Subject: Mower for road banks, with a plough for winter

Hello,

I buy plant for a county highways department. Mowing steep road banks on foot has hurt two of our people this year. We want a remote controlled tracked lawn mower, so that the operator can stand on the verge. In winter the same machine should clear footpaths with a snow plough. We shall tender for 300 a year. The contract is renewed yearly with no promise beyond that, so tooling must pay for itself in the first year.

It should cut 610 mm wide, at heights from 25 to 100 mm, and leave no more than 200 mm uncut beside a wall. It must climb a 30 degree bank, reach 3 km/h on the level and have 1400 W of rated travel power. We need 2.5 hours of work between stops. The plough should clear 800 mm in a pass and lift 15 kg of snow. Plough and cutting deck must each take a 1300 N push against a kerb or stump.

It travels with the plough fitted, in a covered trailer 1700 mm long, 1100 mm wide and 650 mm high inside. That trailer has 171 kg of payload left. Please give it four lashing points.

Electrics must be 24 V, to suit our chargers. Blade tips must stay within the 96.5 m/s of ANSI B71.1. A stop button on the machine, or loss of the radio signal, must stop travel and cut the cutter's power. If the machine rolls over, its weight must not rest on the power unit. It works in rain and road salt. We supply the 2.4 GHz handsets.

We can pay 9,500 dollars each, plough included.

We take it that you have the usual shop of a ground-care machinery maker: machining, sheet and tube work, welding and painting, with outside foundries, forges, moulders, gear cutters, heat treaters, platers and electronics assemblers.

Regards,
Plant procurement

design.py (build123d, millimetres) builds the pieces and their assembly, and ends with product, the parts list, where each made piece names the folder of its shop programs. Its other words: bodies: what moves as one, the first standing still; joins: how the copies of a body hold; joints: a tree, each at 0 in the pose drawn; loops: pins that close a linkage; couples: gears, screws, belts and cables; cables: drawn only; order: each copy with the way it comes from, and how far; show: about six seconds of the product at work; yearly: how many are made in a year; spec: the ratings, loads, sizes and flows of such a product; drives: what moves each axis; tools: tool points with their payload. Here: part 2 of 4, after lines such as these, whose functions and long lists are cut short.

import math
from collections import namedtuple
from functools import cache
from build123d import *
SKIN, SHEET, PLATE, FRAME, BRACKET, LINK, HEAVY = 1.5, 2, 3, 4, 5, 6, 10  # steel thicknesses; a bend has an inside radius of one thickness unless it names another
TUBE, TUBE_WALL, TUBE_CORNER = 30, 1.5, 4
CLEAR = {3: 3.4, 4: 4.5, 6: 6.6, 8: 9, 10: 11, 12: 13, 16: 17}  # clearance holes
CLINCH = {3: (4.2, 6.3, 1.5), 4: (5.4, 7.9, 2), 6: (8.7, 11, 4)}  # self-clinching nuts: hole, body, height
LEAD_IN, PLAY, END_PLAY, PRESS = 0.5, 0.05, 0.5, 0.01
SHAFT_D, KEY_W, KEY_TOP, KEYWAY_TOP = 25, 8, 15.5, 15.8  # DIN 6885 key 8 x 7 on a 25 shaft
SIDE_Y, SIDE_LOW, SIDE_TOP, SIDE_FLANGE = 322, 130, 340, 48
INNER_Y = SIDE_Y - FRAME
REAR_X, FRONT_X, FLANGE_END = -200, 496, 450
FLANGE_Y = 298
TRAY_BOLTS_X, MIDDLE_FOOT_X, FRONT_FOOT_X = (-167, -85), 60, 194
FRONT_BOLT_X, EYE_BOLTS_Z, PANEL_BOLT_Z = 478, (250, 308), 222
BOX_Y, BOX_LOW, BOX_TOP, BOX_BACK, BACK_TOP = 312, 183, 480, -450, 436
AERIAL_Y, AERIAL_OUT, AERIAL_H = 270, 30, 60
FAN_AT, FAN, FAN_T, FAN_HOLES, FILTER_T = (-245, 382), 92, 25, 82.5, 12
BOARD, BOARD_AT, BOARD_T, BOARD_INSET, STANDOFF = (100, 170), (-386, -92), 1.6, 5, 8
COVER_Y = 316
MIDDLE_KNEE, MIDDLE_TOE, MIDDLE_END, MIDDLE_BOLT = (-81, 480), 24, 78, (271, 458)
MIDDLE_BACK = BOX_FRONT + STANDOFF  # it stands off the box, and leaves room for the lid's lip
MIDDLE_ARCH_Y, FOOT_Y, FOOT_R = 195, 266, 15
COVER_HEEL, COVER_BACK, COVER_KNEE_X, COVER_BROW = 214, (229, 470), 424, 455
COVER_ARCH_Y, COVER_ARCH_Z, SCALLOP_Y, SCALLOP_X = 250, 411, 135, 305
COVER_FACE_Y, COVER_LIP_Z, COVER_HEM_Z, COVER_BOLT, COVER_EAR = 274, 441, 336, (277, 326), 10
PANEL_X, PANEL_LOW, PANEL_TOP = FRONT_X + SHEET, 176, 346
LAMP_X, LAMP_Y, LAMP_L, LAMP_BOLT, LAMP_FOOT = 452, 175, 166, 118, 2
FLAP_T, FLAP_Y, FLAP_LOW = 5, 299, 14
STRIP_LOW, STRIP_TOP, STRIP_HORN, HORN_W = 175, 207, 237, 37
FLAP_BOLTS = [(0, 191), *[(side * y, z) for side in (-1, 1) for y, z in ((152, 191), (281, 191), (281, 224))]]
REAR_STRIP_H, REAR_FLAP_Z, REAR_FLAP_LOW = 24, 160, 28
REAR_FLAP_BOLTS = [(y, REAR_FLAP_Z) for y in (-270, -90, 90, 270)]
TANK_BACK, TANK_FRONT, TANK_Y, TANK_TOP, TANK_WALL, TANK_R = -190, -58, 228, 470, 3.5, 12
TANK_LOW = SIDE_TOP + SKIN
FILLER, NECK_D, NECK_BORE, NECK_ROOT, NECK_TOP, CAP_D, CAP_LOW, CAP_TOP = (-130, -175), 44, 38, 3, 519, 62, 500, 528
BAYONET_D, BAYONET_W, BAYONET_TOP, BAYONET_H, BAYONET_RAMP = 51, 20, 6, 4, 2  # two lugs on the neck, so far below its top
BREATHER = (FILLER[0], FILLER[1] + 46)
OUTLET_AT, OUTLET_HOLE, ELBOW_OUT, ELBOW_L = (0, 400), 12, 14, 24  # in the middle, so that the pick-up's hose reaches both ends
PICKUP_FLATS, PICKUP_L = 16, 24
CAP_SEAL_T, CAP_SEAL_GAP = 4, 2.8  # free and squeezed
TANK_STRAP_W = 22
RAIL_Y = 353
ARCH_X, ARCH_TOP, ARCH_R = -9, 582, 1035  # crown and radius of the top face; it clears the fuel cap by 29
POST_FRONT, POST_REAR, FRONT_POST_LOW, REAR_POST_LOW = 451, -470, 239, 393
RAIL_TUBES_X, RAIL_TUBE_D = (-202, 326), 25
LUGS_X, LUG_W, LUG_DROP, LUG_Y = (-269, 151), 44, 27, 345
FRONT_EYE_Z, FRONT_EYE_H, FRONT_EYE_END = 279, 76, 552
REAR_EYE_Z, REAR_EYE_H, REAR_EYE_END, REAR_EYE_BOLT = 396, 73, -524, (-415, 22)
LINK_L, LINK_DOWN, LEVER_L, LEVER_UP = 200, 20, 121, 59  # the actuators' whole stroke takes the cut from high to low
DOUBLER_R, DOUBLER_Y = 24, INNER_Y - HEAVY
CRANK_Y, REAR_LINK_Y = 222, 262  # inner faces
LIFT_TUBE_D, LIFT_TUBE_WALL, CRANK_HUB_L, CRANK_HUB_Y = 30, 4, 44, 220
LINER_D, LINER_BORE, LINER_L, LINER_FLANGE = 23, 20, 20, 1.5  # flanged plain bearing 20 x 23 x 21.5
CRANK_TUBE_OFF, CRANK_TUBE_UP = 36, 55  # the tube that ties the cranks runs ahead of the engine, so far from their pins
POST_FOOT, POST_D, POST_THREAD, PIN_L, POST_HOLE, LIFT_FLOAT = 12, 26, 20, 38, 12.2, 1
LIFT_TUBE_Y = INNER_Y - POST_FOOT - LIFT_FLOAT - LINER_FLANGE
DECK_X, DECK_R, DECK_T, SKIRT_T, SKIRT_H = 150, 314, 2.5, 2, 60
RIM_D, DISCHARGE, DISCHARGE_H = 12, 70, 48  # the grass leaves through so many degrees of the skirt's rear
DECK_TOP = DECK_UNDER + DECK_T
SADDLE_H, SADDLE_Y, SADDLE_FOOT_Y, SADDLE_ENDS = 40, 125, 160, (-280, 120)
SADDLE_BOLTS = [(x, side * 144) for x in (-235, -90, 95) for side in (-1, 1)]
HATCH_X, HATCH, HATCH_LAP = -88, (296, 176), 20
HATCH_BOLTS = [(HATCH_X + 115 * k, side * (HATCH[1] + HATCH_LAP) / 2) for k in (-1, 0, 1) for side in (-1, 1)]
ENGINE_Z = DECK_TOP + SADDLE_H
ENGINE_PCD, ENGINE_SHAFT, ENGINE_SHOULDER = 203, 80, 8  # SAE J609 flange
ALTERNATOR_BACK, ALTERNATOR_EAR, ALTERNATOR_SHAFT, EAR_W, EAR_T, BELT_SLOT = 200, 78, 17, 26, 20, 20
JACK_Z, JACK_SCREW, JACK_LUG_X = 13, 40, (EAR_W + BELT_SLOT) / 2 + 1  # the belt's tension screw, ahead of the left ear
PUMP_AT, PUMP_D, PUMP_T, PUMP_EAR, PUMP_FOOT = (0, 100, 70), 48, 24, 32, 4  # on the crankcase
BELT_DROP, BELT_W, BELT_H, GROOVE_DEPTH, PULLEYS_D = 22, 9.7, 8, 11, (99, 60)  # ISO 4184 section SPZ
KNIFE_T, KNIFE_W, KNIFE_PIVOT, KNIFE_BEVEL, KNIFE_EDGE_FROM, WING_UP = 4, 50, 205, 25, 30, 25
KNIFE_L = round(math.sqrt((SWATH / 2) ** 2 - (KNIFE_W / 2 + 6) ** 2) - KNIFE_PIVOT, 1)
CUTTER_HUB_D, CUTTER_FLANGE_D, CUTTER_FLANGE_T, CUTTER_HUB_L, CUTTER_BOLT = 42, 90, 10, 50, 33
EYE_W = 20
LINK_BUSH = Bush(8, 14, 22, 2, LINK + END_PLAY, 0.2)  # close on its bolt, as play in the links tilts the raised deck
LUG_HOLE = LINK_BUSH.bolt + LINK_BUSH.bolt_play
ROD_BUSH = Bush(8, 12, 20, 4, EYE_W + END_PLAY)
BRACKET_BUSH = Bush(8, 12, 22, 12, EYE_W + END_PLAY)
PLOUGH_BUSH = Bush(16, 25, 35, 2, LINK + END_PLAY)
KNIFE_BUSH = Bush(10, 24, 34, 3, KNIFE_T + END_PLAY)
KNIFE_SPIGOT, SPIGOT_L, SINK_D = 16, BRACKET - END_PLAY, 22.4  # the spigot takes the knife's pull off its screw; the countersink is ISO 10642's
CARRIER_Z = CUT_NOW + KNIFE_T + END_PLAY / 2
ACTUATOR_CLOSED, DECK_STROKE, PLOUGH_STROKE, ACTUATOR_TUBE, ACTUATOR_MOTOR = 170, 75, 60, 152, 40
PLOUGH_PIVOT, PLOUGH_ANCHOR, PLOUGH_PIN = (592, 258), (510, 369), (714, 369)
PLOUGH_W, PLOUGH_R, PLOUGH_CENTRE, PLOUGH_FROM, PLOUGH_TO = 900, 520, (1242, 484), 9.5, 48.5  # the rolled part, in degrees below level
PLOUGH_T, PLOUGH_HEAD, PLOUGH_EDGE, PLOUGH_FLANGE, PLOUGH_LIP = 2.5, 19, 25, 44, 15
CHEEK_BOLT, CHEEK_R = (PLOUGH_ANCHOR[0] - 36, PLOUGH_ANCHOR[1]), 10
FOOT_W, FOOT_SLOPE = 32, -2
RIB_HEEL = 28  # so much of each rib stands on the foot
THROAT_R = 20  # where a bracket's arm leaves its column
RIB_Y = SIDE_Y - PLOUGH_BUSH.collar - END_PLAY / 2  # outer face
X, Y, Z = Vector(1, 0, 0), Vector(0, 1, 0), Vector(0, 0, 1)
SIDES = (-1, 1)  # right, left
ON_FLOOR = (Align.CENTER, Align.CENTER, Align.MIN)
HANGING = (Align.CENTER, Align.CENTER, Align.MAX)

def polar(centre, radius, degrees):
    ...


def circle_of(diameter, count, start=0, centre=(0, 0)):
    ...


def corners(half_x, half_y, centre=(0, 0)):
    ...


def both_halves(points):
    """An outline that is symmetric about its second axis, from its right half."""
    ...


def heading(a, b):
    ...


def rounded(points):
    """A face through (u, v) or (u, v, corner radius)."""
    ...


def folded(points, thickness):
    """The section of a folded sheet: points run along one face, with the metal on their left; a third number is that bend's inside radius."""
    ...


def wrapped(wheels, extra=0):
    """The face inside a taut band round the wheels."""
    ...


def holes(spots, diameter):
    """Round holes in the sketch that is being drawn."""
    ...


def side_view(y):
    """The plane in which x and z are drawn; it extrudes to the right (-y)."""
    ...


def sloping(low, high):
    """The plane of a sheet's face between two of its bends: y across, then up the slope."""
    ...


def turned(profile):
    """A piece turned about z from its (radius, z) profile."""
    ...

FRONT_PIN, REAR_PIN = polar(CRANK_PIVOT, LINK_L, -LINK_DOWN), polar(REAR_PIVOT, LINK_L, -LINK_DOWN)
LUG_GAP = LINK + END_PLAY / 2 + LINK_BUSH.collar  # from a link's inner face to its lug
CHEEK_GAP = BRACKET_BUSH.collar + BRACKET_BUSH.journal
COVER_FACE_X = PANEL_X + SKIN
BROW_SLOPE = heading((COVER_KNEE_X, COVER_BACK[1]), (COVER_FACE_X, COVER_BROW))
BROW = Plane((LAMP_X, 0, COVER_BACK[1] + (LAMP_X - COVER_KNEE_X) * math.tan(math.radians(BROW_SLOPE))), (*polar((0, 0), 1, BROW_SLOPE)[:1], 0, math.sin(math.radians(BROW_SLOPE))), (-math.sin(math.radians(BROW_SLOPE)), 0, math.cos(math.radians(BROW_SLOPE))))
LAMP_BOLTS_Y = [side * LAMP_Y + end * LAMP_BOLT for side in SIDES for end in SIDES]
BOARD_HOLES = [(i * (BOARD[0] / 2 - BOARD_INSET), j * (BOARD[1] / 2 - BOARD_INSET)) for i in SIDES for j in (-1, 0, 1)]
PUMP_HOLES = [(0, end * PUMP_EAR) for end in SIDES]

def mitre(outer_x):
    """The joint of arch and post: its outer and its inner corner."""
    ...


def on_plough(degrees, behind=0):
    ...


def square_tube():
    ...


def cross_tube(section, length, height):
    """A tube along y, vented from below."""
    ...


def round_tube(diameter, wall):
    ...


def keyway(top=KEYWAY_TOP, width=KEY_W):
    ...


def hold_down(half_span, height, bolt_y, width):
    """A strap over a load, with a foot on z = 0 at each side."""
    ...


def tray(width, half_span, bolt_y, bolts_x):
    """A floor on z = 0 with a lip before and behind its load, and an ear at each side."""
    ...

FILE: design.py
def make_control_board():
    with BuildPart() as piece:
        with BuildSketch():
            Rectangle(*BOARD)
            holes(BOARD_HOLES, 3.2)
        extrude(amount=BOARD_T)
    return piece.part


def make_standoff(d):
    return turned([(d / 2, 0), (CLINCH[d][0] / 2, 0), (CLINCH[d][0] / 2, STANDOFF), (d / 2, STANDOFF)])


def make_fan():
    """It blows filtered air in, so that air goes out, not in, at the lid's seams and the grommets."""
    with BuildPart() as piece:
        with BuildSketch():
            RectangleRounded(FAN, FAN, 4)
            holes([(0, 0)], FAN - 4)
            holes(corners(FAN_HOLES / 2, FAN_HOLES / 2), 4)
            Circle(18)
            with PolarLocations(30.5, 7):
                Rectangle(31, 6, rotation=20)
        extrude(amount=FAN_T)
    return piece.part


def make_fan_filter():
    """Its back is z = 0 and y is up; the louvres shed the rain."""
    # The mat behind the louvres is left out
    room, depth = FAN - 18, FILTER_T / 2
    with BuildPart() as piece:
        with BuildSketch():
            RectangleRounded(FAN + 8, FAN + 8, 6)
            holes(corners(FAN_HOLES / 2, FAN_HOLES / 2), CLEAR[4])
        extrude(amount=FILTER_T)
        Box(room, room + 8, depth, align=ON_FLOOR, mode=Mode.SUBTRACT)
        with BuildSketch(Plane.YZ):
            with GridLocations(10, 0, 8, 1):
                add(rounded([(-4, depth), (4, depth), (4 - depth, FILTER_T), (-4 - depth, FILTER_T)]))
        extrude(amount=room / 2, both=True, mode=Mode.SUBTRACT)
    return piece.part


BARREL_D, BARREL_THREAD = 22, 12


def panel_unit(head, depth):
    """A head of that profile on z = 0, and its threaded barrel behind the panel."""
    return turned([(0, -depth), (BARREL_D / 2 - 2, -depth), (BARREL_D / 2 - 2, -BARREL_THREAD), (BARREL_D / 2, -BARREL_THREAD), (BARREL_D / 2, 0), *head])


def make_stop_button():
    return panel_unit([(15, 0), (15, 8), (10, 8), (10, 16), (20, 16), (20, 27, 7), (0, 30)], 40)


def make_main_switch():
    with BuildPart() as piece:
        add(panel_unit([(24, 0), (24, 6, 2), (12, 6), (12, 14), (0, 14)], 40))
        with Locations((0, 0, 14)):
            Box(42, 8, 14, align=ON_FLOOR)
    return piece.part


def make_meter():
    return panel_unit([(19, 0), (19, 7, 2), (15, 7), (15, 6), (0, 6)], 30)


def make_charge_socket():
    return panel_unit([(14, 0), (14, 2), (6, 2), (6, 12), (8, 12), (8, 22, 1), (5, 22), (5, 28, 1), (0, 28)], 17)


def make_blanking_plug():
    return panel_unit([(14, 0), (14, 2, 1), (0, 2)], 13)


def make_aerial():
    """A right-angle stub; y is up."""
    with BuildPart() as piece:
        add(panel_unit([(14, 0), (14, 4, 1), (8, 4), (8, AERIAL_OUT + 8, 3), (0, AERIAL_OUT + 8)], 20))
        with Locations(Pos(0, 0, AERIAL_OUT) * Rot(-90, 0, 0)):
            add(turned([(0, 0), (6, 0), (6, 20), (5, 22), (4.5, AERIAL_H, 3), (0, AERIAL_H)]))
    return piece.part


def make_panel_nut():
    with BuildPart() as piece:
        with BuildSketch():
            RegularPolygon(27 / 2, 6, major_radius=False)
            holes([(0, 0)], BARREL_D)
        extrude(amount=5)
    return piece.part


LAMP_AXIS, LAMP_FACE, LAMP_H, LAMP_CAP = 21, 17, 32, 3
LAMP_BODY = Pos(0, 0, LAMP_AXIS) * Rot(0, BROW_SLOPE, 0)  # the beam is level
LENS = (2, LAMP_L - 12, LAMP_H - 9)


def make_lamp():
    """Its feet stand on z = 0."""
    middle = Plane(LAMP_BODY * Plane.XZ.location)
    section = rounded([(LAMP_FACE, -LAMP_H / 2, 2), (LAMP_FACE, LAMP_H / 2, 2), (-8, LAMP_H / 2, 20), (-28, 7, 6), (-28, -3, 4), (-2, -LAMP_H / 2, 10)])
    with BuildPart() as piece:
        with BuildSketch(middle):
            add(section)
        extrude(amount=LAMP_L / 2, both=True)
        with BuildSketch(*[middle.offset(end * (LAMP_L - LAMP_CAP) / 2) for end in SIDES]):  # end caps
            add(section)
            offset(amount=1)
        extrude(amount=LAMP_CAP / 2, both=True)
        with Locations(LAMP_BODY):
            with Locations(*[(LAMP_FACE - 7, 0, end * LAMP_H / 2) for end in SIDES]):  # the bezel's seam
                Box(1.5, LAMP_L - 2 * LAMP_CAP, 3, mode=Mode.SUBTRACT)
            with Locations((-19, 0, 2), (13, 0, 9)):  # the end caps' screws
                Cylinder(2.5, LAMP_L + 3, rotation=(90, 0, 0))
        with Locations(LAMP_BODY * Pos(LAMP_FACE, 0, 0)):
            Box(2, LENS[1] - 2, LENS[2] - 2, mode=Mode.SUBTRACT)
            with Locations((-2, 0, 0)):
                Box(*LENS, mode=Mode.SUBTRACT)
            with Locations(*[(0, y, z) for y in (-75, -25, 25, 75) for z in (-13, 13)]):
                Cylinder(2, 2, rotation=(0, 90, 0))  # bezel screws
        with BuildSketch(Plane.YZ) as brackets:
            add(folded([(LAMP_L / 2, LAMP_AXIS + 9), (LAMP_L / 2, 0), (LAMP_BOLT + 10, 0)], LAMP_FOOT))
            mirror(about=Plane.YZ)
        extrude(brackets.sketch, amount=9, both=True)
        with Locations((0, 0, LAMP_AXIS)):
            Cylinder(5, LAMP_L + 14, rotation=(90, 0, 0))  # clamp screws
        with Locations(*[(0, end * LAMP_BOLT, LAMP_FOOT) for end in SIDES]):
            Hole(CLEAR[6] / 2, LAMP_FOOT)
    return piece.part


def make_lamp_lens():
    with BuildPart() as piece:
        with Locations(LAMP_BODY * Pos(LAMP_FACE - 2, 0, 0)):
            Box(*LENS)
            with Locations(*[(0, (k - 2.5) * LENS[1] / 6, 0) for k in range(6)]):
                Cone(9, 4, 4, rotation=(0, 90, 0), align=ON_FLOOR)
    return piece.part


ROCKER = (19, 12.7)


def make_rocker_switch():
    with BuildPart() as piece:
        Box(*ROCKER, 11, align=HANGING)
        Box(7.8, 4.8, 17.1, align=HANGING)
        Box(21, 15, 2, align=ON_FLOOR)
        with BuildSketch(Plane.XZ):
            add(rounded([(-8.3, 2), (8.3, 2), (8.3, 5.1), (-8.3, 3.1)]))
        extrude(amount=5, both=True)
    return piece.part


# ======== Covers, flaps and tank ========
FOOT_TOP = SIDE_TOP + SKIN


def make_middle_cover():
    toe = (MIDDLE_TOE, FOOT_TOP)
    with BuildPart() as piece:
        with BuildSketch(Plane.XZ):
            add(folded([(MIDDLE_END, FOOT_TOP), toe, MIDDLE_KNEE, (MIDDLE_BACK, MIDDLE_KNEE[1]), (MIDDLE_BACK, MIDDLE_BOLT[1] - 12)], SKIN))
        extrude(amount=COVER_Y, both=True)
        with BuildSketch(sloping(toe, MIDDLE_KNEE)):
            add(rounded(both_halves([(FOOT_Y, -70), (FOOT_Y, 4, 1), (MIDDLE_ARCH_Y, 4, 3), (MIDDLE_ARCH_Y, 110, 42), (100, 110, 20), (45, math.dist(toe, MIDDLE_KNEE) - 30, 90)])))
        extrude(amount=50, both=True, mode=Mode.SUBTRACT)
        with BuildSketch(Plane.YZ.offset(MIDDLE_BACK)):
            with Locations(*[(side * MIDDLE_BOLT[0], MIDDLE_BOLT[1]) for side in SIDES]):
                Circle(CLEAR[6] / 2)
        extrude(amount=SKIN, mode=Mode.SUBTRACT)
        fillet(piece.edges().filter_by(Axis.Z).group_by(Axis.X)[-1], FOOT_R)
        with BuildSketch(Plane.XY.offset(MIDDLE_KNEE[1])):  # round cap and breather
            add(wrapped([(FILLER, CAP_D / 2 + 2), (BREATHER, 20)]))
        extrude(amount=-SKIN, mode=Mode.SUBTRACT)
        with Locations(*[(MIDDLE_FOOT_X, side * FLANGE_Y, FOOT_TOP) for side in SIDES]):
            Hole(CLEAR[6] / 2, SKIN)
    return piece.part


LAMP_LEAD, LAMP_LEAD_HOLE = (-16, 70), 8  # where a lamp's lead goes through the brow


def make_front_cover():
    top, ear_low, ear_out, ear_in = COVER_BACK[1], COVER_BOLT[1] - COVER_EAR, COVER_BOLT[0] + COVER_EAR, COVER_BOLT[0] - COVER_EAR
    with BuildPart() as piece:
        with BuildSketch(Plane.XZ):
            add(folded([(COVER_FACE_X, ear_low), (COVER_FACE_X, COVER_BROW), (COVER_KNEE_X, top), COVER_BACK, (COVER_HEEL, FOOT_TOP), (FRONT_FOOT_X - 16, FOOT_TOP)], SKIN))
        extrude(amount=COVER_Y, both=True)
        with BuildSketch(sloping((COVER_HEEL, FOOT_TOP), COVER_BACK)):  # arch over the engine and the lift levers
            add(rounded(both_halves([(COVER_ARCH_Y, -20), (COVER_ARCH_Y, COVER_ARCH_Z - FOOT_TOP, 28)])))
        extrude(amount=50, both=True, mode=Mode.SUBTRACT)
        with BuildSketch(Plane.XY.offset(COVER_ARCH_Z - 5)):  # scallop round the starter
            with BuildLine():
                arc = ThreePointArc((COVER_BACK[0] + 8, -SCALLOP_Y), (SCALLOP_X, 0), (COVER_BACK[0] + 8, SCALLOP_Y))
                Polyline(arc @ 1, (COVER_HEEL, SCALLOP_Y), (COVER_HEEL, -SCALLOP_Y), arc @ 0)
            make_face()
        extrude(amount=top - COVER_ARCH_Z + 5, mode=Mode.SUBTRACT)
        with BuildSketch(Plane.YZ.offset(PANEL_X)):  # the face narrows below the lip, and ends in two ears
            add(rounded([(ear_out, ear_low), (SIDE_Y, ear_low), (SIDE_Y, COVER_LIP_Z), (COVER_FACE_Y, COVER_LIP_Z, 12), (COVER_FACE_Y, PANEL_TOP + 3, 4), (ear_out, PANEL_TOP + 3, 3)]))
            add(rounded([(0, ear_low), (ear_in, ear_low), (ear_in, COVER_HEM_Z, 4), (0, COVER_HEM_Z)]))
            with Locations(COVER_BOLT):
                Circle(CLEAR[6] / 2)
            mirror(about=Plane.YZ)
        extrude(amount=SKIN, mode=Mode.SUBTRACT)
        with BuildSketch(BROW):
            with Locations(*[(0, y) for y in LAMP_BOLTS_Y]):
                Circle(CLEAR[6] / 2)
            with Locations(*[(LAMP_LEAD[0], side * LAMP_LEAD[1]) for side in SIDES]):
                Circle(LAMP_LEAD_HOLE / 2)
            Rectangle(ROCKER[1] + 0.2, ROCKER[0] + 0.2)
        extrude(amount=-SKIN, mode=Mode.SUBTRACT)
        fillet(piece.edges().filter_by(Axis.Z).group_by(Axis.X)[0], FOOT_R)
        with Locations(*[(FRONT_FOOT_X, side * FLANGE_Y, FOOT_TOP) for side in SIDES]):
            Hole(CLEAR[6] / 2, SKIN)
    return piece.part


def make_front_panel():
    low, high, tab = PANEL_BOLT_Z - 14, EYE_BOLTS_Z[1] + 18, FRONT_BOLT_X - 17
    with BuildPart() as piece:
        with BuildSketch(Plane.XY.offset(low)):
            add(folded([(tab, -INNER_Y), (PANEL_X, -INNER_Y), (PANEL_X, INNER_Y), (tab, INNER_Y)], SHEET))
        extrude(amount=high - low)
        with BuildSketch(Plane.YZ.offset(FRONT_X)):
            add(rounded(both_halves([(FLAP_Y, PANEL_LOW, 3), (FLAP_Y, low), (INNER_Y - 3 * SHEET, low), (INNER_Y - 3 * SHEET, PANEL_TOP, 4)])))
        extrude(amount=SHEET)
        with BuildSketch(Plane.YZ.offset(FRONT_X)):  # cooling air for the cylinder
            add(rounded([(200, 326, 2), (200, 303, 2), (105, 285, 2), (62, 285, 1)]))
            add(rounded([(182, 282, 2), (182, 268, 2), (70, 256, 2), (40, 274, 2)]))
            mirror(about=Plane.YZ)
            with Locations((0, 230)), GridLocations(26, 0, 5, 1):
                SlotOverall(30, 10, rotation=90)
            with Locations(*FLAP_BOLTS):
                Circle(CLEAR[6] / 2)
            with Locations(*[(side * COVER_BOLT[0], COVER_BOLT[1]) for side in SIDES]):
                Circle(CLINCH[6][0] / 2)
        extrude(amount=SHEET, mode=Mode.SUBTRACT)
        with BuildSketch(Plane.XZ):
            with Locations(*[(FRONT_BOLT_X, z) for z in (*EYE_BOLTS_Z, PANEL_BOLT_Z)]):
                Circle(CLEAR[10] / 2)
        extrude(amount=INNER_Y, both=True, mode=Mode.SUBTRACT)
    return piece.part


def front_outline(low):
    """The front flap and its strip share their horned top edge."""
    return both_halves([(FLAP_Y, low, 3), (FLAP_Y, STRIP_HORN, 3), (FLAP_Y - HORN_W, STRIP_HORN, 3), (FLAP_Y - HORN_W, STRIP_TOP, 3)])


def rear_outline(low):
    return both_halves([(FLAP_Y, low, 3), (FLAP_Y, REAR_FLAP_Z + REAR_STRIP_H / 2, 3)])


def apron(outline, bolts, thickness):
    with BuildPart() as piece:
        with BuildSketch(Plane.YZ):
            add(rounded(outline))
            holes(bolts, CLEAR[6])
        extrude(amount=thickness)
    return piece.part


def make_front_flap():
    return apron(front_outline(FLAP_LOW), FLAP_BOLTS, FLAP_T)


def make_front_strip():
    return apron(front_outline(STRIP_LOW), FLAP_BOLTS, SHEET)


def make_rear_flap():
    return apron(rear_outline(REAR_FLAP_LOW), REAR_FLAP_BOLTS, FLAP_T)


def make_rear_strip():
    return apron(rear_outline(REAR_FLAP_Z - REAR_STRIP_H / 2), REAR_FLAP_BOLTS, SHEET)


TANK_X = (TANK_BACK + TANK_FRONT) / 2


def make_tank_tray():
    return tray(TANK_FRONT - TANK_BACK, TANK_Y, FLANGE_Y, [x - TANK_X for x in TRAY_BOLTS_X])


def make_tank_strap():
    return hold_down(TANK_Y, TANK_TOP - TANK_LOW, FLANGE_Y, TANK_STRAP_W)


def tank_body(inset=0):
    """The tank, shut, or the room so far inside its skin."""
    back, front, low, top, lean = TANK_BACK + inset, TANK_FRONT - inset, TANK_LOW + inset, TANK_TOP - inset, inset * math.tan(math.pi / 8)
    with BuildPart() as body:
        with BuildSketch(Plane.XZ):
            add(rounded([(back, low), (front, low), (front, TANK_TOP - 30 - lean), (TANK_FRONT - 30 - lean, top), (back, top)]))
        extrude(amount=TANK_Y - inset, both=True)
        fillet(body.edges(), TANK_R - inset)
        neck, root = NECK_D / 2 - inset, NECK_ROOT + inset
        with Locations(FILLER):
            add(turned([(0, top - 1), (neck + root, top - 1), (neck + root, top), (neck, top, root), (neck, NECK_TOP - inset), (0, NECK_TOP - inset)]))
    return body.part


def bayonet(play=0):
    with BuildSketch() as lugs:
        Circle(BAYONET_D / 2 + play)
        Rectangle(BAYONET_W + 2 * play, 2 * BAYONET_D, mode=Mode.INTERSECT)
    return lugs.sketch


def bayonet_ramp():
    """What is taken off a lug's underside, z = 0, so that the cap's ledge runs up it and squeezes the seal."""
    with BuildPart() as wedge:
        with BuildSketch(Plane.XZ):
            add(rounded([(-BAYONET_W / 2, 0), (0, 0), (-BAYONET_W / 2, BAYONET_RAMP)]))
        extrude(amount=-BAYONET_D)
        Cylinder(NECK_D / 2, 2 * BAYONET_H, mode=Mode.SUBTRACT)
    return wedge.part


def tank_outside():
    with BuildPart() as body:
        add(tank_body())
        with BuildSketch(Plane((*FILLER, NECK_TOP - BAYONET_TOP))):
            add(bayonet())
        extrude(amount=-BAYONET_H)
        with Locations((*FILLER, NECK_TOP - BAYONET_TOP - BAYONET_H)), PolarLocations(0, 2):
            add(bayonet_ramp(), mode=Mode.SUBTRACT)
    return body.part


def make_tank():
    with BuildPart() as piece:
        add(tank_outside())
        add(tank_body(TANK_WALL), mode=Mode.SUBTRACT)
        with Locations((*FILLER, NECK_TOP)):
            Hole(NECK_BORE / 2, NECK_TOP - TANK_TOP + TANK_WALL)
        with Locations(Plane((TANK_FRONT, *OUTLET_AT), z_dir=X), Plane((*BREATHER, TANK_TOP))):
            Hole(OUTLET_HOLE / 2, 2 * TANK_WALL)
    return piece.part


def make_fuel_cap():
    """z = 0 is the top of the neck."""
    low, top, play = CAP_LOW - NECK_TOP, CAP_TOP - NECK_TOP, 0.5
    bore, race, ledge = NECK_D / 2 + play, BAYONET_D / 2 + play, -BAYONET_TOP - BAYONET_H
    with BuildPart() as piece:
        add(turned([(0, CAP_SEAL_GAP), (race, CAP_SEAL_GAP), (race, ledge), (bore, ledge), (bore, low), (CAP_D / 2, low), (CAP_D / 2, top, 2), (CAP_D / 2 - 9, top), (CAP_D / 2 - 9, top - 4), (6, top - 4), (6, top + 3), (2, top + 3), (2, top + 12, 1), (0, top + 12)]))
        with BuildSketch(Plane.XY.offset(low)):  # the lugs enter a quarter turn from where they lock
            add(bayonet(play), rotation=90)
        extrude(amount=ledge - low, mode=Mode.SUBTRACT)
        with Locations((0, 0, ledge)), PolarLocations(0, 2), Locations((-BAYONET_W / 2 - 2, race - 3)):  # stops
            Box(3, 6, BAYONET_H, align=ON_FLOOR)
        with Locations((0, 0, top - 4)), PolarLocations(CAP_D / 2, 6):
            Box(20, 5, 5, align=ON_FLOOR, mode=Mode.SUBTRACT)
            Box(5, 5, top - low, align=HANGING, mode=Mode.SUBTRACT)
        with BuildSketch(Plane.XZ.offset(CAP_D / 4)):  # wire loop for a tether
            with Locations((-CAP_D / 2 + 1, top + 2)):
                SlotOverall(24, 9, rotation=90)
                SlotOverall(21, 6, rotation=90, mode=Mode.SUBTRACT)
        extrude(amount=0.75, both=True)
    return piece.part


def make_cap_seal():
    """Its seat in the cap is z = 0."""
    return turned([(NECK_BORE / 2 - 2, -CAP_SEAL_T), (NECK_D / 2 + 1, -CAP_SEAL_T), (NECK_D / 2 + 1, 0), (NECK_BORE / 2 - 2, 0)])


def tank_elbow():
    """A push-in elbow on z = 0 with its spout along +x; its rubber shank is 1 larger than the hole."""
    barb, shank_r = -TANK_WALL - 0.5, OUTLET_HOLE / 2 + 0.5
    with BuildPart() as piece:
        add(turned([(0, -10), (shank_r - 1.5, -10), (shank_r + 0.3, barb), (shank_r, barb), (shank_r, 0), (9, 0), (9, 5), (6.5, 5), (6.5, ELBOW_OUT + 6, 2), (0, ELBOW_OUT + 6)]))
        with Locations(Plane((0, 0, ELBOW_OUT), z_dir=X)):
            Cylinder(3.5, ELBOW_L, align=ON_FLOOR)
            Cylinder(2, ELBOW_L, align=ON_FLOOR, mode=Mode.SUBTRACT)
        with Locations((0, 0, ELBOW_OUT + 2.5)):
            Hole(2.2, 2 * ELBOW_OUT)
    return piece.part


def make_tank_outlet():
    return tank_elbow()


def make_breather():
    with BuildPart() as piece:
        add(tank_elbow())
        split(bisect_by=Plane.YZ.offset(ELBOW_L / 2), keep=Keep.BOTTOM)
    return piece.part

def make_pickup():
    """A weight with a strainer, which slides to wherever the fuel lies; its spout is along +z."""
    with BuildPart() as piece:
        with BuildSketch():
            RegularPolygon(PICKUP_FLATS / 2, 6, major_radius=False)
        extrude(amount=PICKUP_L / 2, both=True)
        Cylinder(2.5, PICKUP_L / 2 + 5, align=ON_FLOOR)
        Hole(1.5)
    return piece.part


# ======== Rails ========
def make_arch():
    centre = (ARCH_X, ARCH_TOP - ARCH_R)
    (rear, rear_in), (front, front_in) = mitre(POST_REAR), mitre(POST_FRONT)
    with BuildPart() as piece:
        with BuildLine(Plane.XZ) as path:
            CenterArc(centre, ARCH_R - TUBE / 2, heading(centre, front), heading(centre, rear) - heading(centre, front))
        with BuildSketch(Plane(path.line @ 0, Y, path.line % 0)):
            add(square_tube())
        sweep()
        with BuildSketch(Plane.XZ):
            for outer, inner in ((rear, rear_in), (front, front_in)):
                way = heading(inner, outer)
                below, above = polar(inner, -5, way), polar(outer, 5, way)
                add(rounded([below, above, (above[0], below[1] - TUBE)]))
        extrude(amount=TUBE, both=True, mode=Mode.SUBTRACT)
    return piece.part


def post(outer_x, low):
    outer, inner = mitre(outer_x)
    with BuildPart() as piece:
        with BuildSketch(Plane(((outer[0] + inner[0]) / 2, 0, low))):
            add(square_tube())
        extrude(amount=outer[1] - low + 1)
        split(bisect_by=Plane((outer[0], 0, outer[1]), z_dir=Y.cross(Vector(outer[0] - inner[0], 0, outer[1] - inner[1])) * -outer_x), keep=Keep.BOTTOM)
    return piece.part


def make_front_post():
    return post(POST_FRONT, FRONT_POST_LOW)


def make_rear_post():
    return post(POST_REAR, REAR_POST_LOW)


RAIL_TUBE_L = 2 * RAIL_Y - TUBE


def make_rail_tube():
    return cross_tube(round_tube(RAIL_TUBE_D, SKIN), RAIL_TUBE_L, RAIL_TUBE_D)


def make_rail_lug():
    """It hangs from the arch's underside at z = 0."""
    sag = (LUG_W / 2) ** 2 / (2 * (ARCH_R - TUBE))
    with BuildPart() as piece:
        with BuildSketch(Plane.XZ):
            add(rounded(both_halves([(LUG_W / 2, -sag), (LUG_W / 2, -LUG_DROP - LUG_W / 2, LUG_W / 2)])))
            holes([(0, -LUG_DROP)], CLEAR[12])
        extrude(amount=BRACKET / 2, both=True)
    return piece.part


EYE_Y = SIDE_Y + LINK


def make_front_eye():
    """Drawn for the right side, about its middle height; turned over, it is the left one."""
    with BuildPart() as piece:
        with BuildSketch():
            add(folded([(FRONT_EYE_END, -EYE_Y), (POST_FRONT, -EYE_Y), (POST_FRONT, -RAIL_Y - TUBE / 2)], BRACKET))
        extrude(amount=FRONT_EYE_H / 2, both=True)
        fillet(piece.edges().filter_by(Axis.Y).group_by(Axis.X)[-1], 10)
        with BuildSketch(side_view(-EYE_Y)):
            with Locations((FRONT_EYE_END - 34, 0)):
                RectangleRounded(44, 46, 11)
            with Locations(*[(FRONT_BOLT_X, z - FRONT_EYE_Z) for z in EYE_BOLTS_Z]):
                Circle(CLEAR[10] / 2)
        extrude(amount=BRACKET, mode=Mode.SUBTRACT)
    return piece.part


def make_rear_eye():
    """Drawn for the right side, about its middle height; turned over, it is the left one."""
    web, outer = POST_REAR + TUBE, RAIL_Y + TUBE / 2 + 2
    with BuildPart() as piece:
        with BuildSketch():
            add(folded([(REAR_EYE_BOLT[0] + 13, -BOX_Y), (web, -BOX_Y), (web, -outer), (REAR_EYE_END, -outer)], BRACKET))
        extrude(amount=REAR_EYE_H / 2, both=True)
        fillet(piece.edges().filter_by(Axis.Y).group_by(Axis.X)[0], 8)
        with BuildSketch(side_view(-BOX_Y)):
            with Locations((REAR_EYE_END + 30, 0)):
                RectangleRounded(34, 48, 11)
            with Locations(*[(REAR_EYE_BOLT[0], end * REAR_EYE_BOLT[1]) for end in SIDES]):
                Circle(CLEAR[8] / 2)
        extrude(amount=outer, mode=Mode.SUBTRACT)
    return piece.part


# ======== Deck lift ========
BOSS_R, TIP_R = 22, 15


def make_crank():
    """About its pivot, as it stands at the drawn cutting height."""
    pin, lever = polar((0, 0), LINK_L, -LINK_DOWN), polar((0, 0), LEVER_L, 180 - LEVER_UP)
    tube = polar(pin, CRANK_TUBE_OFF, 180 - CRANK_TUBE_UP)
    with BuildPart() as piece:
        with BuildSketch(Plane.XZ):
            add(wrapped([((0, 0), BOSS_R), (pin, TIP_R), (tube, BOSS_R)]))
            add(wrapped([((0, 0), BOSS_R), (lever, TIP_R - 2)]))
            holes([(0, 0), tube], LIFT_TUBE_D + 0.3)
            holes([pin], LINK_BUSH.d)
            holes([lever], CLEAR[8])
        extrude(amount=LINK / 2, both=True)
    return piece.part


CRANK_TUBE_Y = CRANK_Y + LINK


def make_crank_tube():
    """It makes the two cranks one, so that their actuators share the load and keep in step."""
    with BuildPart() as piece:
        extrude(round_tube(LIFT_TUBE_D, LIFT_TUBE_WALL), amount=CRANK_TUBE_Y, both=True)
    return piece.part


def make_rear_link():
    pin = polar((0, 0), LINK_L, -LINK_DOWN)
    with BuildPart() as piece:
        with BuildSketch(Plane.XZ):
            add(wrapped([((0, 0), BOSS_R), (pin, TIP_R)]))
            holes([(0, 0)], LIFT_TUBE_D + 0.3)
            holes([pin], LINK_BUSH.d)
        extrude(amount=LINK / 2, both=True)
    return piece.part


LINER_SEAT = 34


def make_crank_hub():
    return turned([(LINER_D / 2, 0), (LIFT_TUBE_D / 2, 0), (LIFT_TUBE_D / 2, CRANK_HUB_L), (LINER_D / 2, CRANK_HUB_L)])


def make_lift_tube():
    half = [(LIFT_TUBE_D / 2, LIFT_TUBE_Y), (LINER_D / 2, LIFT_TUBE_Y), (LINER_D / 2, LIFT_TUBE_Y - LINER_SEAT), (LIFT_TUBE_D / 2 - LIFT_TUBE_WALL, LIFT_TUBE_Y - LINER_SEAT)]
    return turned(half + [(r, -z) for r, z in reversed(half)])


def make_liner():
    """Its flange lies on z = 0."""
    seat = (LINER_D + 4 * PRESS) / 2
    return turned([(LINER_BORE / 2, -LINER_L), (seat, -LINER_L), (seat, 0), (LIFT_TUBE_D / 2, 0), (LIFT_TUBE_D / 2, LINER_FLANGE), (LINER_BORE / 2, LINER_FLANGE)])


JOURNAL_R = (LINER_BORE - PLAY) / 2
CRANK_SHOULDER = DOUBLER_Y - CRANK_HUB_Y - CRANK_HUB_L - LINER_FLANGE - LIFT_FLOAT
CRANK_POST_L, ANCHOR_POST_L = DOUBLER_Y - CRANK_HUB_Y, DOUBLER_Y - CRANK_Y
Stub = namedtuple("Stub", "flats profile tapped_tip")  # its foot's hexagon, for a spanner; (radius, height above the foot's face); whether its tip holds a bush
SHAFT_PIN = Stub(27, [(JOURNAL_R, POST_FOOT), (JOURNAL_R, PIN_L - 1), (JOURNAL_R - 1, PIN_L)], False)
CRANK_POST = Stub(36, [(POST_D / 2, POST_FOOT), (POST_D / 2, CRANK_SHOULDER), (JOURNAL_R, CRANK_SHOULDER), (JOURNAL_R, CRANK_POST_L - 1), (JOURNAL_R - 1, CRANK_POST_L)], False)
ANCHOR_POST = Stub(36, [(POST_D / 2, POST_FOOT), (POST_D / 2, ANCHOR_POST_L - 30), (ROD_BUSH.collar_d / 2, ANCHOR_POST_L - 12), (ROD_BUSH.collar_d / 2, ANCHOR_POST_L)], True)
POST_DRILLED = POST_THREAD + 7


def stub(size):
    """A stub on z = 0, tapped M12 in its foot."""
    length = size.profile[-1][1]
    with BuildPart() as piece:
        with BuildSketch():
            RegularPolygon(size.flats / 2, 6, major_radius=False)
        extrude(amount=POST_FOOT)
        add(turned([(0, POST_FOOT), *size.profile, (0, length)]))
        add(turned([(0, 0), (6, 0), (6, POST_DRILLED), (0, POST_DRILLED + 3)]), mode=Mode.SUBTRACT)
        if size.tapped_tip:  # M8
            add(turned([(0, length), (4, length), (4, length - POST_DRILLED), (0, length - POST_DRILLED - 2)]), mode=Mode.SUBTRACT)
    return piece.part


def make_shaft_pin():
    return stub(SHAFT_PIN)


def make_crank_post():
    return stub(CRANK_POST)


def make_anchor_post():
    return stub(ANCHOR_POST)


def bush_profile(size):
    """From the collar's face on z = 0 to the end of the journal."""
    journal, end = (size.d - PLAY) / 2, size.collar + size.journal
    return [(size.collar_d / 2, 0), (size.collar_d / 2, size.collar), (journal, size.collar), (journal, end - 0.3), (journal - 0.3, end)]


def bush(size):
    bore = (size.bolt + size.bolt_play) / 2
    return turned([(bore, 0), *bush_profile(size), (bore, size.collar + size.journal)])


def make_link_bush():
    return bush(LINK_BUSH)


def make_rod_bush():
    return bush(ROD_BUSH)


def make_bracket_bush():
    return bush(BRACKET_BUSH)


def make_plough_bush():
    return bush(PLOUGH_BUSH)


KNIFE_PLAY = 0.8  # the knife hangs loose, so that grit never binds it
KNIFE_SHOULDER, KNIFE_BORE = KNIFE_BUSH.collar + KNIFE_BUSH.journal, KNIFE_BUSH.bolt + 0.5
KNIFE_SINK = [(SINK_D / 2, 0), (KNIFE_BORE / 2, (SINK_D - KNIFE_BORE) / 2)]


def knife_bush_profile():
    """From the collar to the end of the spigot."""
    journal, spigot, end = (KNIFE_BUSH.d - KNIFE_PLAY) / 2, KNIFE_SPIGOT / 2 - PLAY, KNIFE_SHOULDER + SPIGOT_L
    return [(journal, KNIFE_BUSH.collar), (journal, KNIFE_SHOULDER), (spigot, KNIFE_SHOULDER), (spigot, end - LEAD_IN), (spigot - LEAD_IN, end)]


def make_knife_bush():
    """Its screw's head is sunk in it, above the skirt's edge."""
    collar = KNIFE_BUSH.collar_d / 2
    return turned([*reversed(KNIFE_SINK), (collar, 0), (collar, KNIFE_BUSH.collar), *knife_bush_profile(), (KNIFE_BORE / 2, KNIFE_SHOULDER + SPIGOT_L)])


def make_actuator():
    """Rear eye at the origin, rod along +x, motor above the tube."""
    box, front = 12, 38
    with BuildPart() as piece:
        with BuildSketch(Plane.YZ.offset(box)):
            with Locations((0, ACTUATOR_MOTOR / 2)):
                RectangleRounded(40, ACTUATOR_MOTOR + 40, 14)
        extrude(amount=front - box)
        fillet(piece.edges().group_by(Axis.X)[0], 4)
        with BuildSketch(Plane.YZ.offset(front - 8)):  # the gear case's seam
            with Locations((0, ACTUATOR_MOTOR / 2)):
                Rectangle(50, ACTUATOR_MOTOR + 50)
                RectangleRounded(38.5, ACTUATOR_MOTOR + 38.5, 13.25, mode=Mode.SUBTRACT)
        extrude(amount=-0.8, mode=Mode.SUBTRACT)
        with BuildSketch(Plane.XZ):
            add(rounded([(box + 1, -10), (box + 1, 10), (-10, 10, 10), (-10, -10, 10)]))
            holes([(0, 0)], ROD_BUSH.d)
        extrude(amount=EYE_W / 2, both=True)
        with BuildSketch(Plane.YZ.offset(front)):
            RectangleRounded(27, 37, 6)
            holes(corners(14, 6), 4)  # flutes
        extrude(amount=ACTUATOR_TUBE - front)
        with BuildSketch(Plane.YZ.offset(front)):  # the tube's socket
            RectangleRounded(31, 39, 12)
            with Locations(*corners(12, 10)):
                Circle(5)
        extrude(amount=12)
        with Locations((front, 0, ACTUATOR_MOTOR)):
            Cylinder(19, 66, rotation=(0, 90, 0), align=ON_FLOOR)
            Cylinder(6, 69, rotation=(0, 90, 0), align=ON_FLOOR)
            with Locations((62, 0, 0)):  # the motor's end cap
                Cylinder(19.5, 4, rotation=(0, 90, 0), align=ON_FLOOR)
        with Locations((front - 6, 0, ACTUATOR_MOTOR + 19)):
            Cylinder(4, 6, align=ON_FLOOR)  # lead-out
        with Locations(Plane((ACTUATOR_TUBE, 0, 0), z_dir=X)):
            Hole(EYE_W / 2 + PLAY, ACTUATOR_TUBE - front - 4)
    return piece.part


def make_actuator_rod():
    """Eye at the origin."""
    with BuildPart() as piece:
        with Locations((11, 0, 0)):
            Cylinder(EYE_W / 2, ACTUATOR_CLOSED - 33, rotation=(0, -90, 0), align=ON_FLOOR)
        Cylinder(ROD_BUSH.d / 2, 2 * EYE_W, rotation=(90, 0, 0), mode=Mode.SUBTRACT)
    return piece.part


# ======== Deck and cutter, about the cutter's axis ========
FRONT_LUG_FOOT, REAR_LUG_FOOT = 260, 300  # each reaches over the skirt, and they run past each other as ribs of the deck's top


def make_deck_top():
    nose, wing = FRONT_PIN[0] - DECK_X + TIP_R + 8, CRANK_Y + LUG_GAP + LINK + 12
    with BuildPart() as piece:
        with BuildSketch():
            Circle(DECK_R)
            add(rounded([(0, -wing), (nose, -wing, 10), (nose, wing, 10), (0, wing)]))
            with Locations((HATCH_X, 0)):
                RectangleRounded(*HATCH, 20, mode=Mode.SUBTRACT)
            holes(HATCH_BOLTS, CLINCH[6][0])
            holes(SADDLE_BOLTS, CLEAR[8])
        extrude(amount=DECK_T)
    return piece.part


def make_hatch():
    """It comes off only for a new belt; the belt is tensioned from above."""
    with BuildPart() as piece:
        with BuildSketch():
            with Locations((HATCH_X, 0)):
                RectangleRounded(HATCH[0] + 2 * HATCH_LAP, HATCH[1] + 2 * HATCH_LAP, 30)
            holes([(0, 0)], CUTTER_HUB_D + 8)
            holes(HATCH_BOLTS, CLEAR[6])
        extrude(amount=SHEET)
    return piece.part


def make_deck_skirt():
    """Open at the rear, where the grass flies against the rear flap."""
    with BuildPart() as piece:
        extrude(round_tube(2 * DECK_R, SKIRT_T), amount=SKIRT_H)
        with BuildSketch():
            add(rounded([(0, 0), *[polar((0, 0), 2 * DECK_R, 180 + side * DISCHARGE / 2) for side in SIDES]]))
        extrude(amount=DISCHARGE_H, mode=Mode.SUBTRACT)
    return piece.part


RIM_R = DECK_R + RIM_D / 2


def make_deck_rim():
    """A bar round the skirt's lower edge: it meets stumps and stones, and keeps the skirt off the knives."""
    with BuildPart() as piece:
        with BuildSketch(Plane.XZ.rotated((0, 0, DISCHARGE / 2 - 180))):
            with Locations((RIM_R, 0)):
                Circle(RIM_D / 2)
        revolve(axis=Axis.Z, revolution_arc=360 - DISCHARGE)
    return piece.part


def deck_lug(height, foot):
    """Its hole at the origin, its foot so far below."""
    with BuildPart() as piece:
        with BuildSketch(Plane.XZ):
            add(rounded([(TIP_R - foot, -height), (TIP_R, -height), (TIP_R, TIP_R, TIP_R - 1), (-TIP_R, TIP_R, TIP_R - 1), (TIP_R - foot, 6 - height, 3)]))
            holes([(0, 0)], LUG_HOLE)
        extrude(amount=LINK / 2, both=True)
    return piece.part


def make_front_lug():
    return deck_lug(FRONT_PIN[1] - DECK_TOP, FRONT_LUG_FOOT)


def make_rear_lug():
    return deck_lug(REAR_PIN[1] - DECK_TOP, REAR_LUG_FOOT)


def make_saddle():
    with BuildPart() as piece:
        with BuildSketch(Plane.YZ.offset(SADDLE_ENDS[0])):
            add(folded(both_halves([(SADDLE_FOOT_Y, PLATE), (SADDLE_Y, PLATE), (SADDLE_Y, SADDLE_H)]), PLATE))
        extrude(amount=SADDLE_ENDS[1] - SADDLE_ENDS[0])
        with BuildSketch(Plane.XZ):  # the ends fold down and guard the belt
            back, front = SADDLE_ENDS[0] - 3 * PLATE, SADDLE_ENDS[1] + 3 * PLATE
            add(folded([(front, 2 * PLATE), (front, SADDLE_H), (back, SADDLE_H), (back, 2 * PLATE)], PLATE))
        extrude(amount=SADDLE_Y - 3 * PLATE, both=True)
        with BuildSketch():
            Circle(30)
            with Locations(*circle_of(ENGINE_PCD, 3), *SADDLE_BOLTS):
                Circle(CLEAR[8] / 2)
            with Locations((-ALTERNATOR_BACK, 0)):  # the alternator slides to tension the belt
                SlotCenterToCenter(BELT_SLOT, PULLEYS_D[1] + 4)
                with GridLocations(0, 2 * ALTERNATOR_EAR, 1, 2):  # they hold the bolts' square necks
                    RectangleRounded(BELT_SLOT + CLEAR[8], CLEAR[8] - 0.5, 1)
        extrude(amount=SADDLE_H, mode=Mode.SUBTRACT)
    return piece.part


def make_jack_lug():
    """It stands on the saddle, z = 0."""
    with BuildPart() as piece:
        with BuildSketch(Plane.YZ):
            add(rounded(both_halves([(12, 0), (12, JACK_Z + 12, 8)])))
            holes([(0, JACK_Z)], 8)  # M8
        extrude(amount=HEAVY)
    return piece.part


def make_cutter_hub():
    bore = SHAFT_D / 2
    with BuildPart() as piece:
        add(turned([(bore, 0), (CUTTER_FLANGE_D / 2, 0), (CUTTER_FLANGE_D / 2, CUTTER_FLANGE_T), (CUTTER_HUB_D / 2, CUTTER_FLANGE_T), (CUTTER_HUB_D / 2, CUTTER_HUB_L - 1), (CUTTER_HUB_D / 2 - 1, CUTTER_HUB_L),
                    (bore + LEAD_IN, CUTTER_HUB_L), (bore, CUTTER_HUB_L - LEAD_IN)]))
        extrude(keyway(), amount=CUTTER_HUB_L, mode=Mode.SUBTRACT)
        with PolarLocations(CUTTER_BOLT, 2):
            Hole(10 / 2)  # M10
    return piece.part


def make_carrier():
    with BuildPart() as piece:
        with BuildSketch():
            add(wrapped([((KNIFE_PIVOT, 0), 24), ((0, 0), 50)]))
            mirror(about=Plane.YZ)
            holes([(0, 0)], 10.2)  # the centre bolt centres the cutter
            holes([(end * CUTTER_BOLT, 0) for end in SIDES], CLEAR[10])
            holes([(end * KNIFE_PIVOT, 0) for end in SIDES], KNIFE_SPIGOT)
        extrude(amount=BRACKET)
    return piece.part


def knife_blank():
    """The knife before its edge is ground: pivot at the origin, edge toward -y, tip raised behind."""
    half, wing_from = KNIFE_W / 2, KNIFE_L - 48
    with BuildPart() as piece:
        with BuildSketch():
            add(rounded([(-half, -half, half), (KNIFE_L, -half), (KNIFE_L, 2), (wing_from - 8, 2, 3), (half + 5, half, 8), (-half, half, half)]))
            holes([(0, 0)], KNIFE_BUSH.d)
        extrude(amount=KNIFE_T)
        with BuildSketch(Plane.YZ.offset(wing_from)):
            add(folded([(2, 0), (9, 0, 2 * KNIFE_T), polar((9, 0), 23, WING_UP)], KNIFE_T))
        extrude(amount=KNIFE_L - wing_from)
    return piece.part


def make_knife():
    half = KNIFE_W / 2
    with BuildPart() as piece:
        add(knife_blank())
        with BuildSketch(Plane.YZ.offset(KNIFE_EDGE_FROM)):
            add(rounded([(-half, 0), polar((-half, 0), 3 * KNIFE_T, KNIFE_BEVEL), (-half, 2 * KNIFE_T)]))
        extrude(amount=KNIFE_L, mode=Mode.SUBTRACT)
    return piece.part


# ======== Engine and alternator: mounting faces on z = 0 ========
SHROUD_LOW, SHROUD_TOP, SHROUD_R, RECOIL_TOP, RECOIL_R = 150, 215, 138, 270, 76
STARTER, DIPSTICK = (20, -140), (-55, -128)
CARBURETTOR, BOWL_DROP, VALVE_DROP, PULSE_PORT, PUMP_THREAD = (190, 92, 90), 48, 74, (28, PUMP_AT[1] + 10, 128), 14
ON_PUMP = Plane(PUMP_AT, -X, Y).location


def make_engine_block():
    with BuildPart() as piece:
        with BuildSketch():
            Circle(92)
            with PolarLocations(ENGINE_PCD / 2 - 6, 3):
                SlotOverall(44, 28)
            holes(circle_of(ENGINE_PCD, 3), 8)
        extrude(amount=20)
        with BuildSketch(Plane.XY.offset(20)):
            RectangleRounded(210, 200, 70)
        extrude(amount=SHROUD_LOW - 20)
        with Locations((95, 0, 90)):  # cylinder, fins, head and rocker cover
            Cylinder(42, 110, rotation=(0, 90, 0), align=ON_FLOOR)
            with Locations(*[(14 + 10 * k, 0, 0) for k in range(8)]):
                Box(3, 112, 112)
            with Locations((102, 0, 0)):
                Box(26, 104, 104)
        with BuildSketch(Plane.YZ.offset(210)):
            with Locations((0, 90)):
                RectangleRounded(84, 84, 18)
        extrude(amount=24, taper=10)
        with Locations((190, 0, 90)):  # exhaust and intake stubs
            Cylinder(14, 140, rotation=(90, 0, 0))
        with Locations(CARBURETTOR):  # with its float bowl and the fuel cut-off solenoid
            Box(40, 46, 40)
            Cylinder(20, BOWL_DROP, align=HANGING)
            Cylinder(10, VALVE_DROP, align=HANGING)
        with Locations(Plane(PULSE_PORT, z_dir=Y)):
            Cylinder(3.5, 12, align=HANGING)
        with Locations(ON_PUMP), Locations(*PUMP_HOLES):
            Hole(3, PUMP_THREAD)  # M6
        with Locations((STARTER[0], STARTER[1], 40)):  # starter motor
            Cylinder(30, SHROUD_LOW - 40, align=ON_FLOOR)
        with Locations((*STARTER, SHROUD_LOW - 2)):  # its flange and through bolts
            Cylinder(33, 5, align=HANGING)
            with PolarLocations(34, 2):
                Cylinder(5, 10, align=HANGING)
        with Locations((STARTER[0], STARTER[1] + 30, 120)):
            Box(40, 50, 30)
        with Locations((DIPSTICK[0], DIPSTICK[1] + 22, 45)):
            Box(24, 68, 24)
        with Locations((*DIPSTICK, 45)):
            Cylinder(11, SHROUD_LOW - 45, align=ON_FLOOR)
        Cylinder(16.05, 2 * SHROUD_LOW, mode=Mode.SUBTRACT)
    return piece.part


def make_engine_shroud():
    with BuildPart() as piece:
        with BuildSketch(Plane.XY.offset(SHROUD_LOW)):
            add(wrapped([((0, 0), SHROUD_R), ((170, -45), 45), ((170, 45), 45)]))
        extrude(amount=SHROUD_TOP - SHROUD_LOW)
        fillet(piece.edges().group_by(Axis.Z)[-1], 22)
        with Locations((*STARTER, SHROUD_LOW)):  # pinion cover
            Cylinder(30, 32, align=ON_FLOOR)
        with Locations((*STARTER, SHROUD_LOW + 32)):
            Cone(30, 8, 16, align=ON_FLOOR)
        with Locations((*DIPSTICK, SHROUD_LOW)):  # oil filler
            Cylinder(13, 40, align=ON_FLOOR)
        with BuildSketch(Plane((*DIPSTICK, SHROUD_LOW + 40))):
            RegularPolygon(22, 10)
        extrude(amount=16)
        with BuildSketch(Plane.XY.offset(SHROUD_LOW - 80)):  # air cleaner
            with Locations((165, 145)):
                RectangleRounded(120, 60, 16)
        extrude(amount=95)
        with Locations((165, 100, SHROUD_LOW)):
            Box(70, 40, 15, align=ON_FLOOR)
    return piece.part


def make_recoil_starter():
    foot, height = RECOIL_R + 26, RECOIL_TOP - SHROUD_TOP
    with BuildPart() as piece:
        add(turned([(0, SHROUD_TOP), (foot + 4, SHROUD_TOP), (foot + 4, SHROUD_TOP + 4), (foot, SHROUD_TOP + 4), (RECOIL_R + 3, RECOIL_TOP, 6), (30, RECOIL_TOP), (30, RECOIL_TOP + 1.5), (0, RECOIL_TOP + 1.5)]))
        with BuildSketch() as sector:
            with GridLocations(0, 10, 1, 12):
                Rectangle(2 * RECOIL_R, 5.5)
            add(rounded([(4, 0), polar((4, 0), 3 * RECOIL_R, -60), polar((4, 0), 3 * RECOIL_R, 60)]), mode=Mode.INTERSECT)
            Circle(RECOIL_R - 9, mode=Mode.INTERSECT)
            Circle(35, mode=Mode.SUBTRACT)
        with BuildSketch(Plane.XY.offset(RECOIL_TOP)):  # three fields of louvres in the top
            with PolarLocations(0, 3):
                add(sector.sketch)
        extrude(amount=-6, mode=Mode.SUBTRACT)
        for rise in (12, 22, 32, 42):  # six grids in the side
            with Locations((0, 0, SHROUD_TOP + rise)), PolarLocations(0, 6, 30), PolarLocations(foot - (rise - 4) * (foot - RECOIL_R - 3) / (height - 4), 3, -14, 42):
                Box(12, 17, 7, mode=Mode.SUBTRACT)
        with Locations((0, 0, SHROUD_TOP)), PolarLocations(foot + 3, 3):  # screws
            Cylinder(8, 4, align=ON_FLOOR)
            Cylinder(5, 11, align=ON_FLOOR)
        with Locations((-14, RECOIL_R, SHROUD_TOP + 22)):  # rope guide and grip
            Box(26, 92, 18, align=(Align.CENTER, Align.MIN, Align.CENTER))
        with BuildSketch(Plane((-14, RECOIL_R + 90, SHROUD_TOP + 8))):
            RectangleRounded(22, 20, 8)
        extrude(amount=72)
    return piece.part


def make_muffler():
    with BuildPart() as piece:
        with BuildSketch(Plane.XZ.offset(70)):
            with Locations((170, 88)):
                RectangleRounded(130, 110, 25)
        extrude(amount=75)
        fillet(piece.edges().group_by(Axis.Y)[0], 10)
        with Locations((235, -110, 75)):
            Cylinder(11, 12, rotation=(0, 90, 0), align=ON_FLOOR)
    return piece.part


PUMP_SPOUT, PUMP_SPOUT_Z = PUMP_D / 2 + 16, PUMP_T - 8


def make_fuel_pump():
    """The crankcase's pulses work its diaphragm. Its foot is z = 0, and the fuel runs toward -x."""
    with BuildPart() as piece:
        with BuildSketch():
            SlotCenterToCenter(2 * PUMP_EAR, 16, rotation=90)
            holes(PUMP_HOLES, CLEAR[6])
        extrude(amount=PUMP_FOOT)
        add(turned([(0, 0), (PUMP_D / 2, 0), (PUMP_D / 2, PUMP_T, 3), (3.5, PUMP_T), (3.5, PUMP_T + 10), (0, PUMP_T + 10)]))
        with Locations((0, 0, PUMP_SPOUT_Z)):
            Cylinder(3.5, 2 * PUMP_SPOUT, rotation=(0, 90, 0))
            Cylinder(2, 2 * PUMP_SPOUT, rotation=(0, 90, 0), mode=Mode.SUBTRACT)
    return piece.part


def make_crankshaft():
    with BuildPart() as piece:
        seat = (SHAFT_D - PLAY) / 2
        add(turned([(0, SHROUD_LOW - 1), (16, SHROUD_LOW - 1), (16, -ENGINE_SHOULDER), (seat, -ENGINE_SHOULDER), (seat, 1 - ENGINE_SHAFT), (seat - 1, -ENGINE_SHAFT), (5, -ENGINE_SHAFT), (5, 32 - ENGINE_SHAFT), (0, 32 - ENGINE_SHAFT)]))
        with BuildSketch(Plane.XY.offset(4 - ENGINE_SHAFT)):
            add(keyway(KEY_TOP, KEY_W - PLAY))
            Circle(seat - 2, mode=Mode.SUBTRACT)
        extrude(amount=63)
    return piece.part


def pulley_rim(diameter):
    """From the upper face round the groove to the lower face; diameter is the belt's outside."""
    rim, top, root = diameter / 2, BELT_W / 2, BELT_W / 2 - GROOVE_DEPTH * math.tan(math.radians(19))
    return [(rim, 8 - BELT_DROP), (rim, top - BELT_DROP), (rim - GROOVE_DEPTH, root - BELT_DROP), (rim - GROOVE_DEPTH, -root - BELT_DROP), (rim, -top - BELT_DROP), (rim, -8 - BELT_DROP)]


def make_engine_pulley():
    low = CARRIER_Z + BRACKET + CUTTER_HUB_L - ENGINE_Z
    with BuildPart() as piece:
        add(turned([(SHAFT_D / 2, -ENGINE_SHOULDER), (21, -ENGINE_SHOULDER), (21, 8 - BELT_DROP), *pulley_rim(PULLEYS_D[0]), (21, -8 - BELT_DROP), (21, low), (SHAFT_D / 2, low)]))
        extrude(keyway(), amount=low, mode=Mode.SUBTRACT)
    return piece.part


def make_alternator():
    with BuildPart() as piece:
        with BuildSketch():
            RectangleRounded(EAR_W, 2 * ALTERNATOR_EAR + EAR_W, 8)
            holes([(0, side * ALTERNATOR_EAR) for side in SIDES], CLEAR[8])
        extrude(amount=EAR_T)
        add(turned([(0, 0), (54, 0), (60, 8), (60, 26), (62, 26), (62, 56), (60, 56), (60, 74), (52, 84), (0, 84)]))
        with Locations((0, 0, 58)), PolarLocations(60, 16):
            Box(8, 8, 14, align=ON_FLOOR, mode=Mode.SUBTRACT)
        with Locations((0, 20, 84)):
            Box(40, 30, 10, align=ON_FLOOR)  # regulator
        Cylinder(ALTERNATOR_SHAFT / 2 + PLAY, 70, align=ON_FLOOR, mode=Mode.SUBTRACT)
    return piece.part


def make_alternator_rotor():
    """Its shaft, with the pulley that it is sold with."""
    shaft = ALTERNATOR_SHAFT / 2
    return turned([(0, 69.5), (shaft, 69.5), (shaft, -ENGINE_SHOULDER), (15, -ENGINE_SHOULDER), (15, 8 - BELT_DROP), *pulley_rim(PULLEYS_D[1]), (0, -8 - BELT_DROP)])


def make_belt():
    wheels, narrow = [((0, 0), PULLEYS_D[0] / 2), ((-ALTERNATOR_BACK, 0), PULLEYS_D[1] / 2)], BELT_W / 2 - BELT_H * math.tan(math.radians(19))
    path = wrapped(wheels).outer_wire()
    with BuildPart() as piece:
        with BuildSketch(Plane(path @ 0, Z.cross(path % 0) * math.copysign(1, Z.cross(path % 0).dot(path @ 0 - path.center())), path % 0)):
            add(rounded([(0, -BELT_W / 2), (0, BELT_W / 2), (-BELT_H, narrow), (-BELT_H, -narrow)]))
        sweep(path=path)
    return piece.part


# ======== Plough ========
def make_plough_bracket():
    x, z = PLOUGH_PIVOT
    with BuildPart() as piece:
        with BuildSketch(Plane.XZ):
            add(rounded([(FRONT_BOLT_X - 17, EYE_BOLTS_Z[0] - 15, 4), (FRONT_X + 4, EYE_BOLTS_Z[0] - 15, 4), (FRONT_X + 4, z + 33, THROAT_R), (523, z + 33, 8), (x - 18, z - 4), (x + 14, z + 17), (524, z + 81, 6),
                         (524, PLOUGH_ANCHOR[1] + 14, 10), (FRONT_BOLT_X - 17, PLOUGH_ANCHOR[1] + 14, 6)]))
            with Locations(PLOUGH_PIVOT):
                Circle(23)
            holes([PLOUGH_PIVOT], CLEAR[16])
            holes([(FRONT_BOLT_X, height) for height in EYE_BOLTS_Z], CLEAR[10])
            holes([PLOUGH_ANCHOR, CHEEK_BOLT], CLEAR[8])
        extrude(amount=LINK / 2, both=True)
    return piece.part


def make_cheek():
    """It holds the inner end of the actuator's anchor pin."""
    with BuildPart() as piece:
        with BuildSketch(Plane.XZ):
            add(wrapped([(CHEEK_BOLT, BRACKET_BUSH.collar_d / 2 + 1), (PLOUGH_ANCHOR, CHEEK_R)]))
            holes([CHEEK_BOLT, PLOUGH_ANCHOR], 8)  # M8
        extrude(amount=HEAVY / 2, both=True)
    return piece.part


def make_cheek_spacer():
    bore, outside = (BRACKET_BUSH.bolt + 0.5) / 2, BRACKET_BUSH.collar_d / 2
    return turned([(bore, 0), (outside, 0), (outside, CHEEK_GAP), (bore, CHEEK_GAP)])


PLOUGH_KNEE = polar(PLOUGH_CENTRE, PLOUGH_R / math.cos(math.radians(PLOUGH_TO - PLOUGH_FROM) / 2), 180 + (PLOUGH_FROM + PLOUGH_TO) / 2)  # where the two flats would meet
PLOUGH_TOP = polar(on_plough(PLOUGH_FROM), PLOUGH_HEAD, 90 + PLOUGH_FROM)
PLOUGH_TIP = polar(on_plough(PLOUGH_TO), PLOUGH_EDGE, PLOUGH_TO - 90)


def make_mouldboard():
    back = polar(PLOUGH_TOP, PLOUGH_FLANGE, 180 + PLOUGH_FROM)
    with BuildPart() as piece:
        with BuildSketch(Plane.XZ):
            add(folded([PLOUGH_TIP, (*PLOUGH_KNEE, PLOUGH_R), PLOUGH_TOP, back, polar(back, PLOUGH_LIP, PLOUGH_FROM - 90)], PLOUGH_T))
        extrude(amount=PLOUGH_W / 2, both=True)
    return piece.part


def make_plough_rib():
    x, z = PLOUGH_PIVOT
    top, heel = on_plough(PLOUGH_FROM, PLOUGH_T), polar(FOOT_ROOT, RIB_HEEL, 180 + FOOT_SLOPE)
    with BuildPart() as piece:
        with BuildSketch(Plane.XZ):
            with BuildLine():
                Polyline(top, (PLOUGH_PIN[0] - 4, top[1] - 4), (PLOUGH_PIN[0] - 17, PLOUGH_PIN[1] + 6), (PLOUGH_PIN[0] - 17, z + 46), (x + 12, z + 33), (x - 10, z + 18), (x + 10, z - 10), (x + 40, z - 16))
                ThreePointArc((x + 40, z - 16), (692, 174), (750, 135))
                Polyline((750, 135), heel, FOOT_ROOT)
                RadiusArc(FOOT_ROOT, top, PLOUGH_R + PLOUGH_T)
            make_face()
            with Locations(PLOUGH_PIVOT):
                Circle(23)
            add(rounded([(668, 274, 6), (668, 244, 10), (772, 168, 8), (735, 274, 10)]), mode=Mode.SUBTRACT)
            holes([PLOUGH_PIVOT], PLOUGH_BUSH.d)
            holes([PLOUGH_PIN], CLEAR[8])
        extrude(amount=LINK / 2, both=True)
    return piece.part


PLOUGH_TUBE_L = 2 * (RIB_Y - LINK)
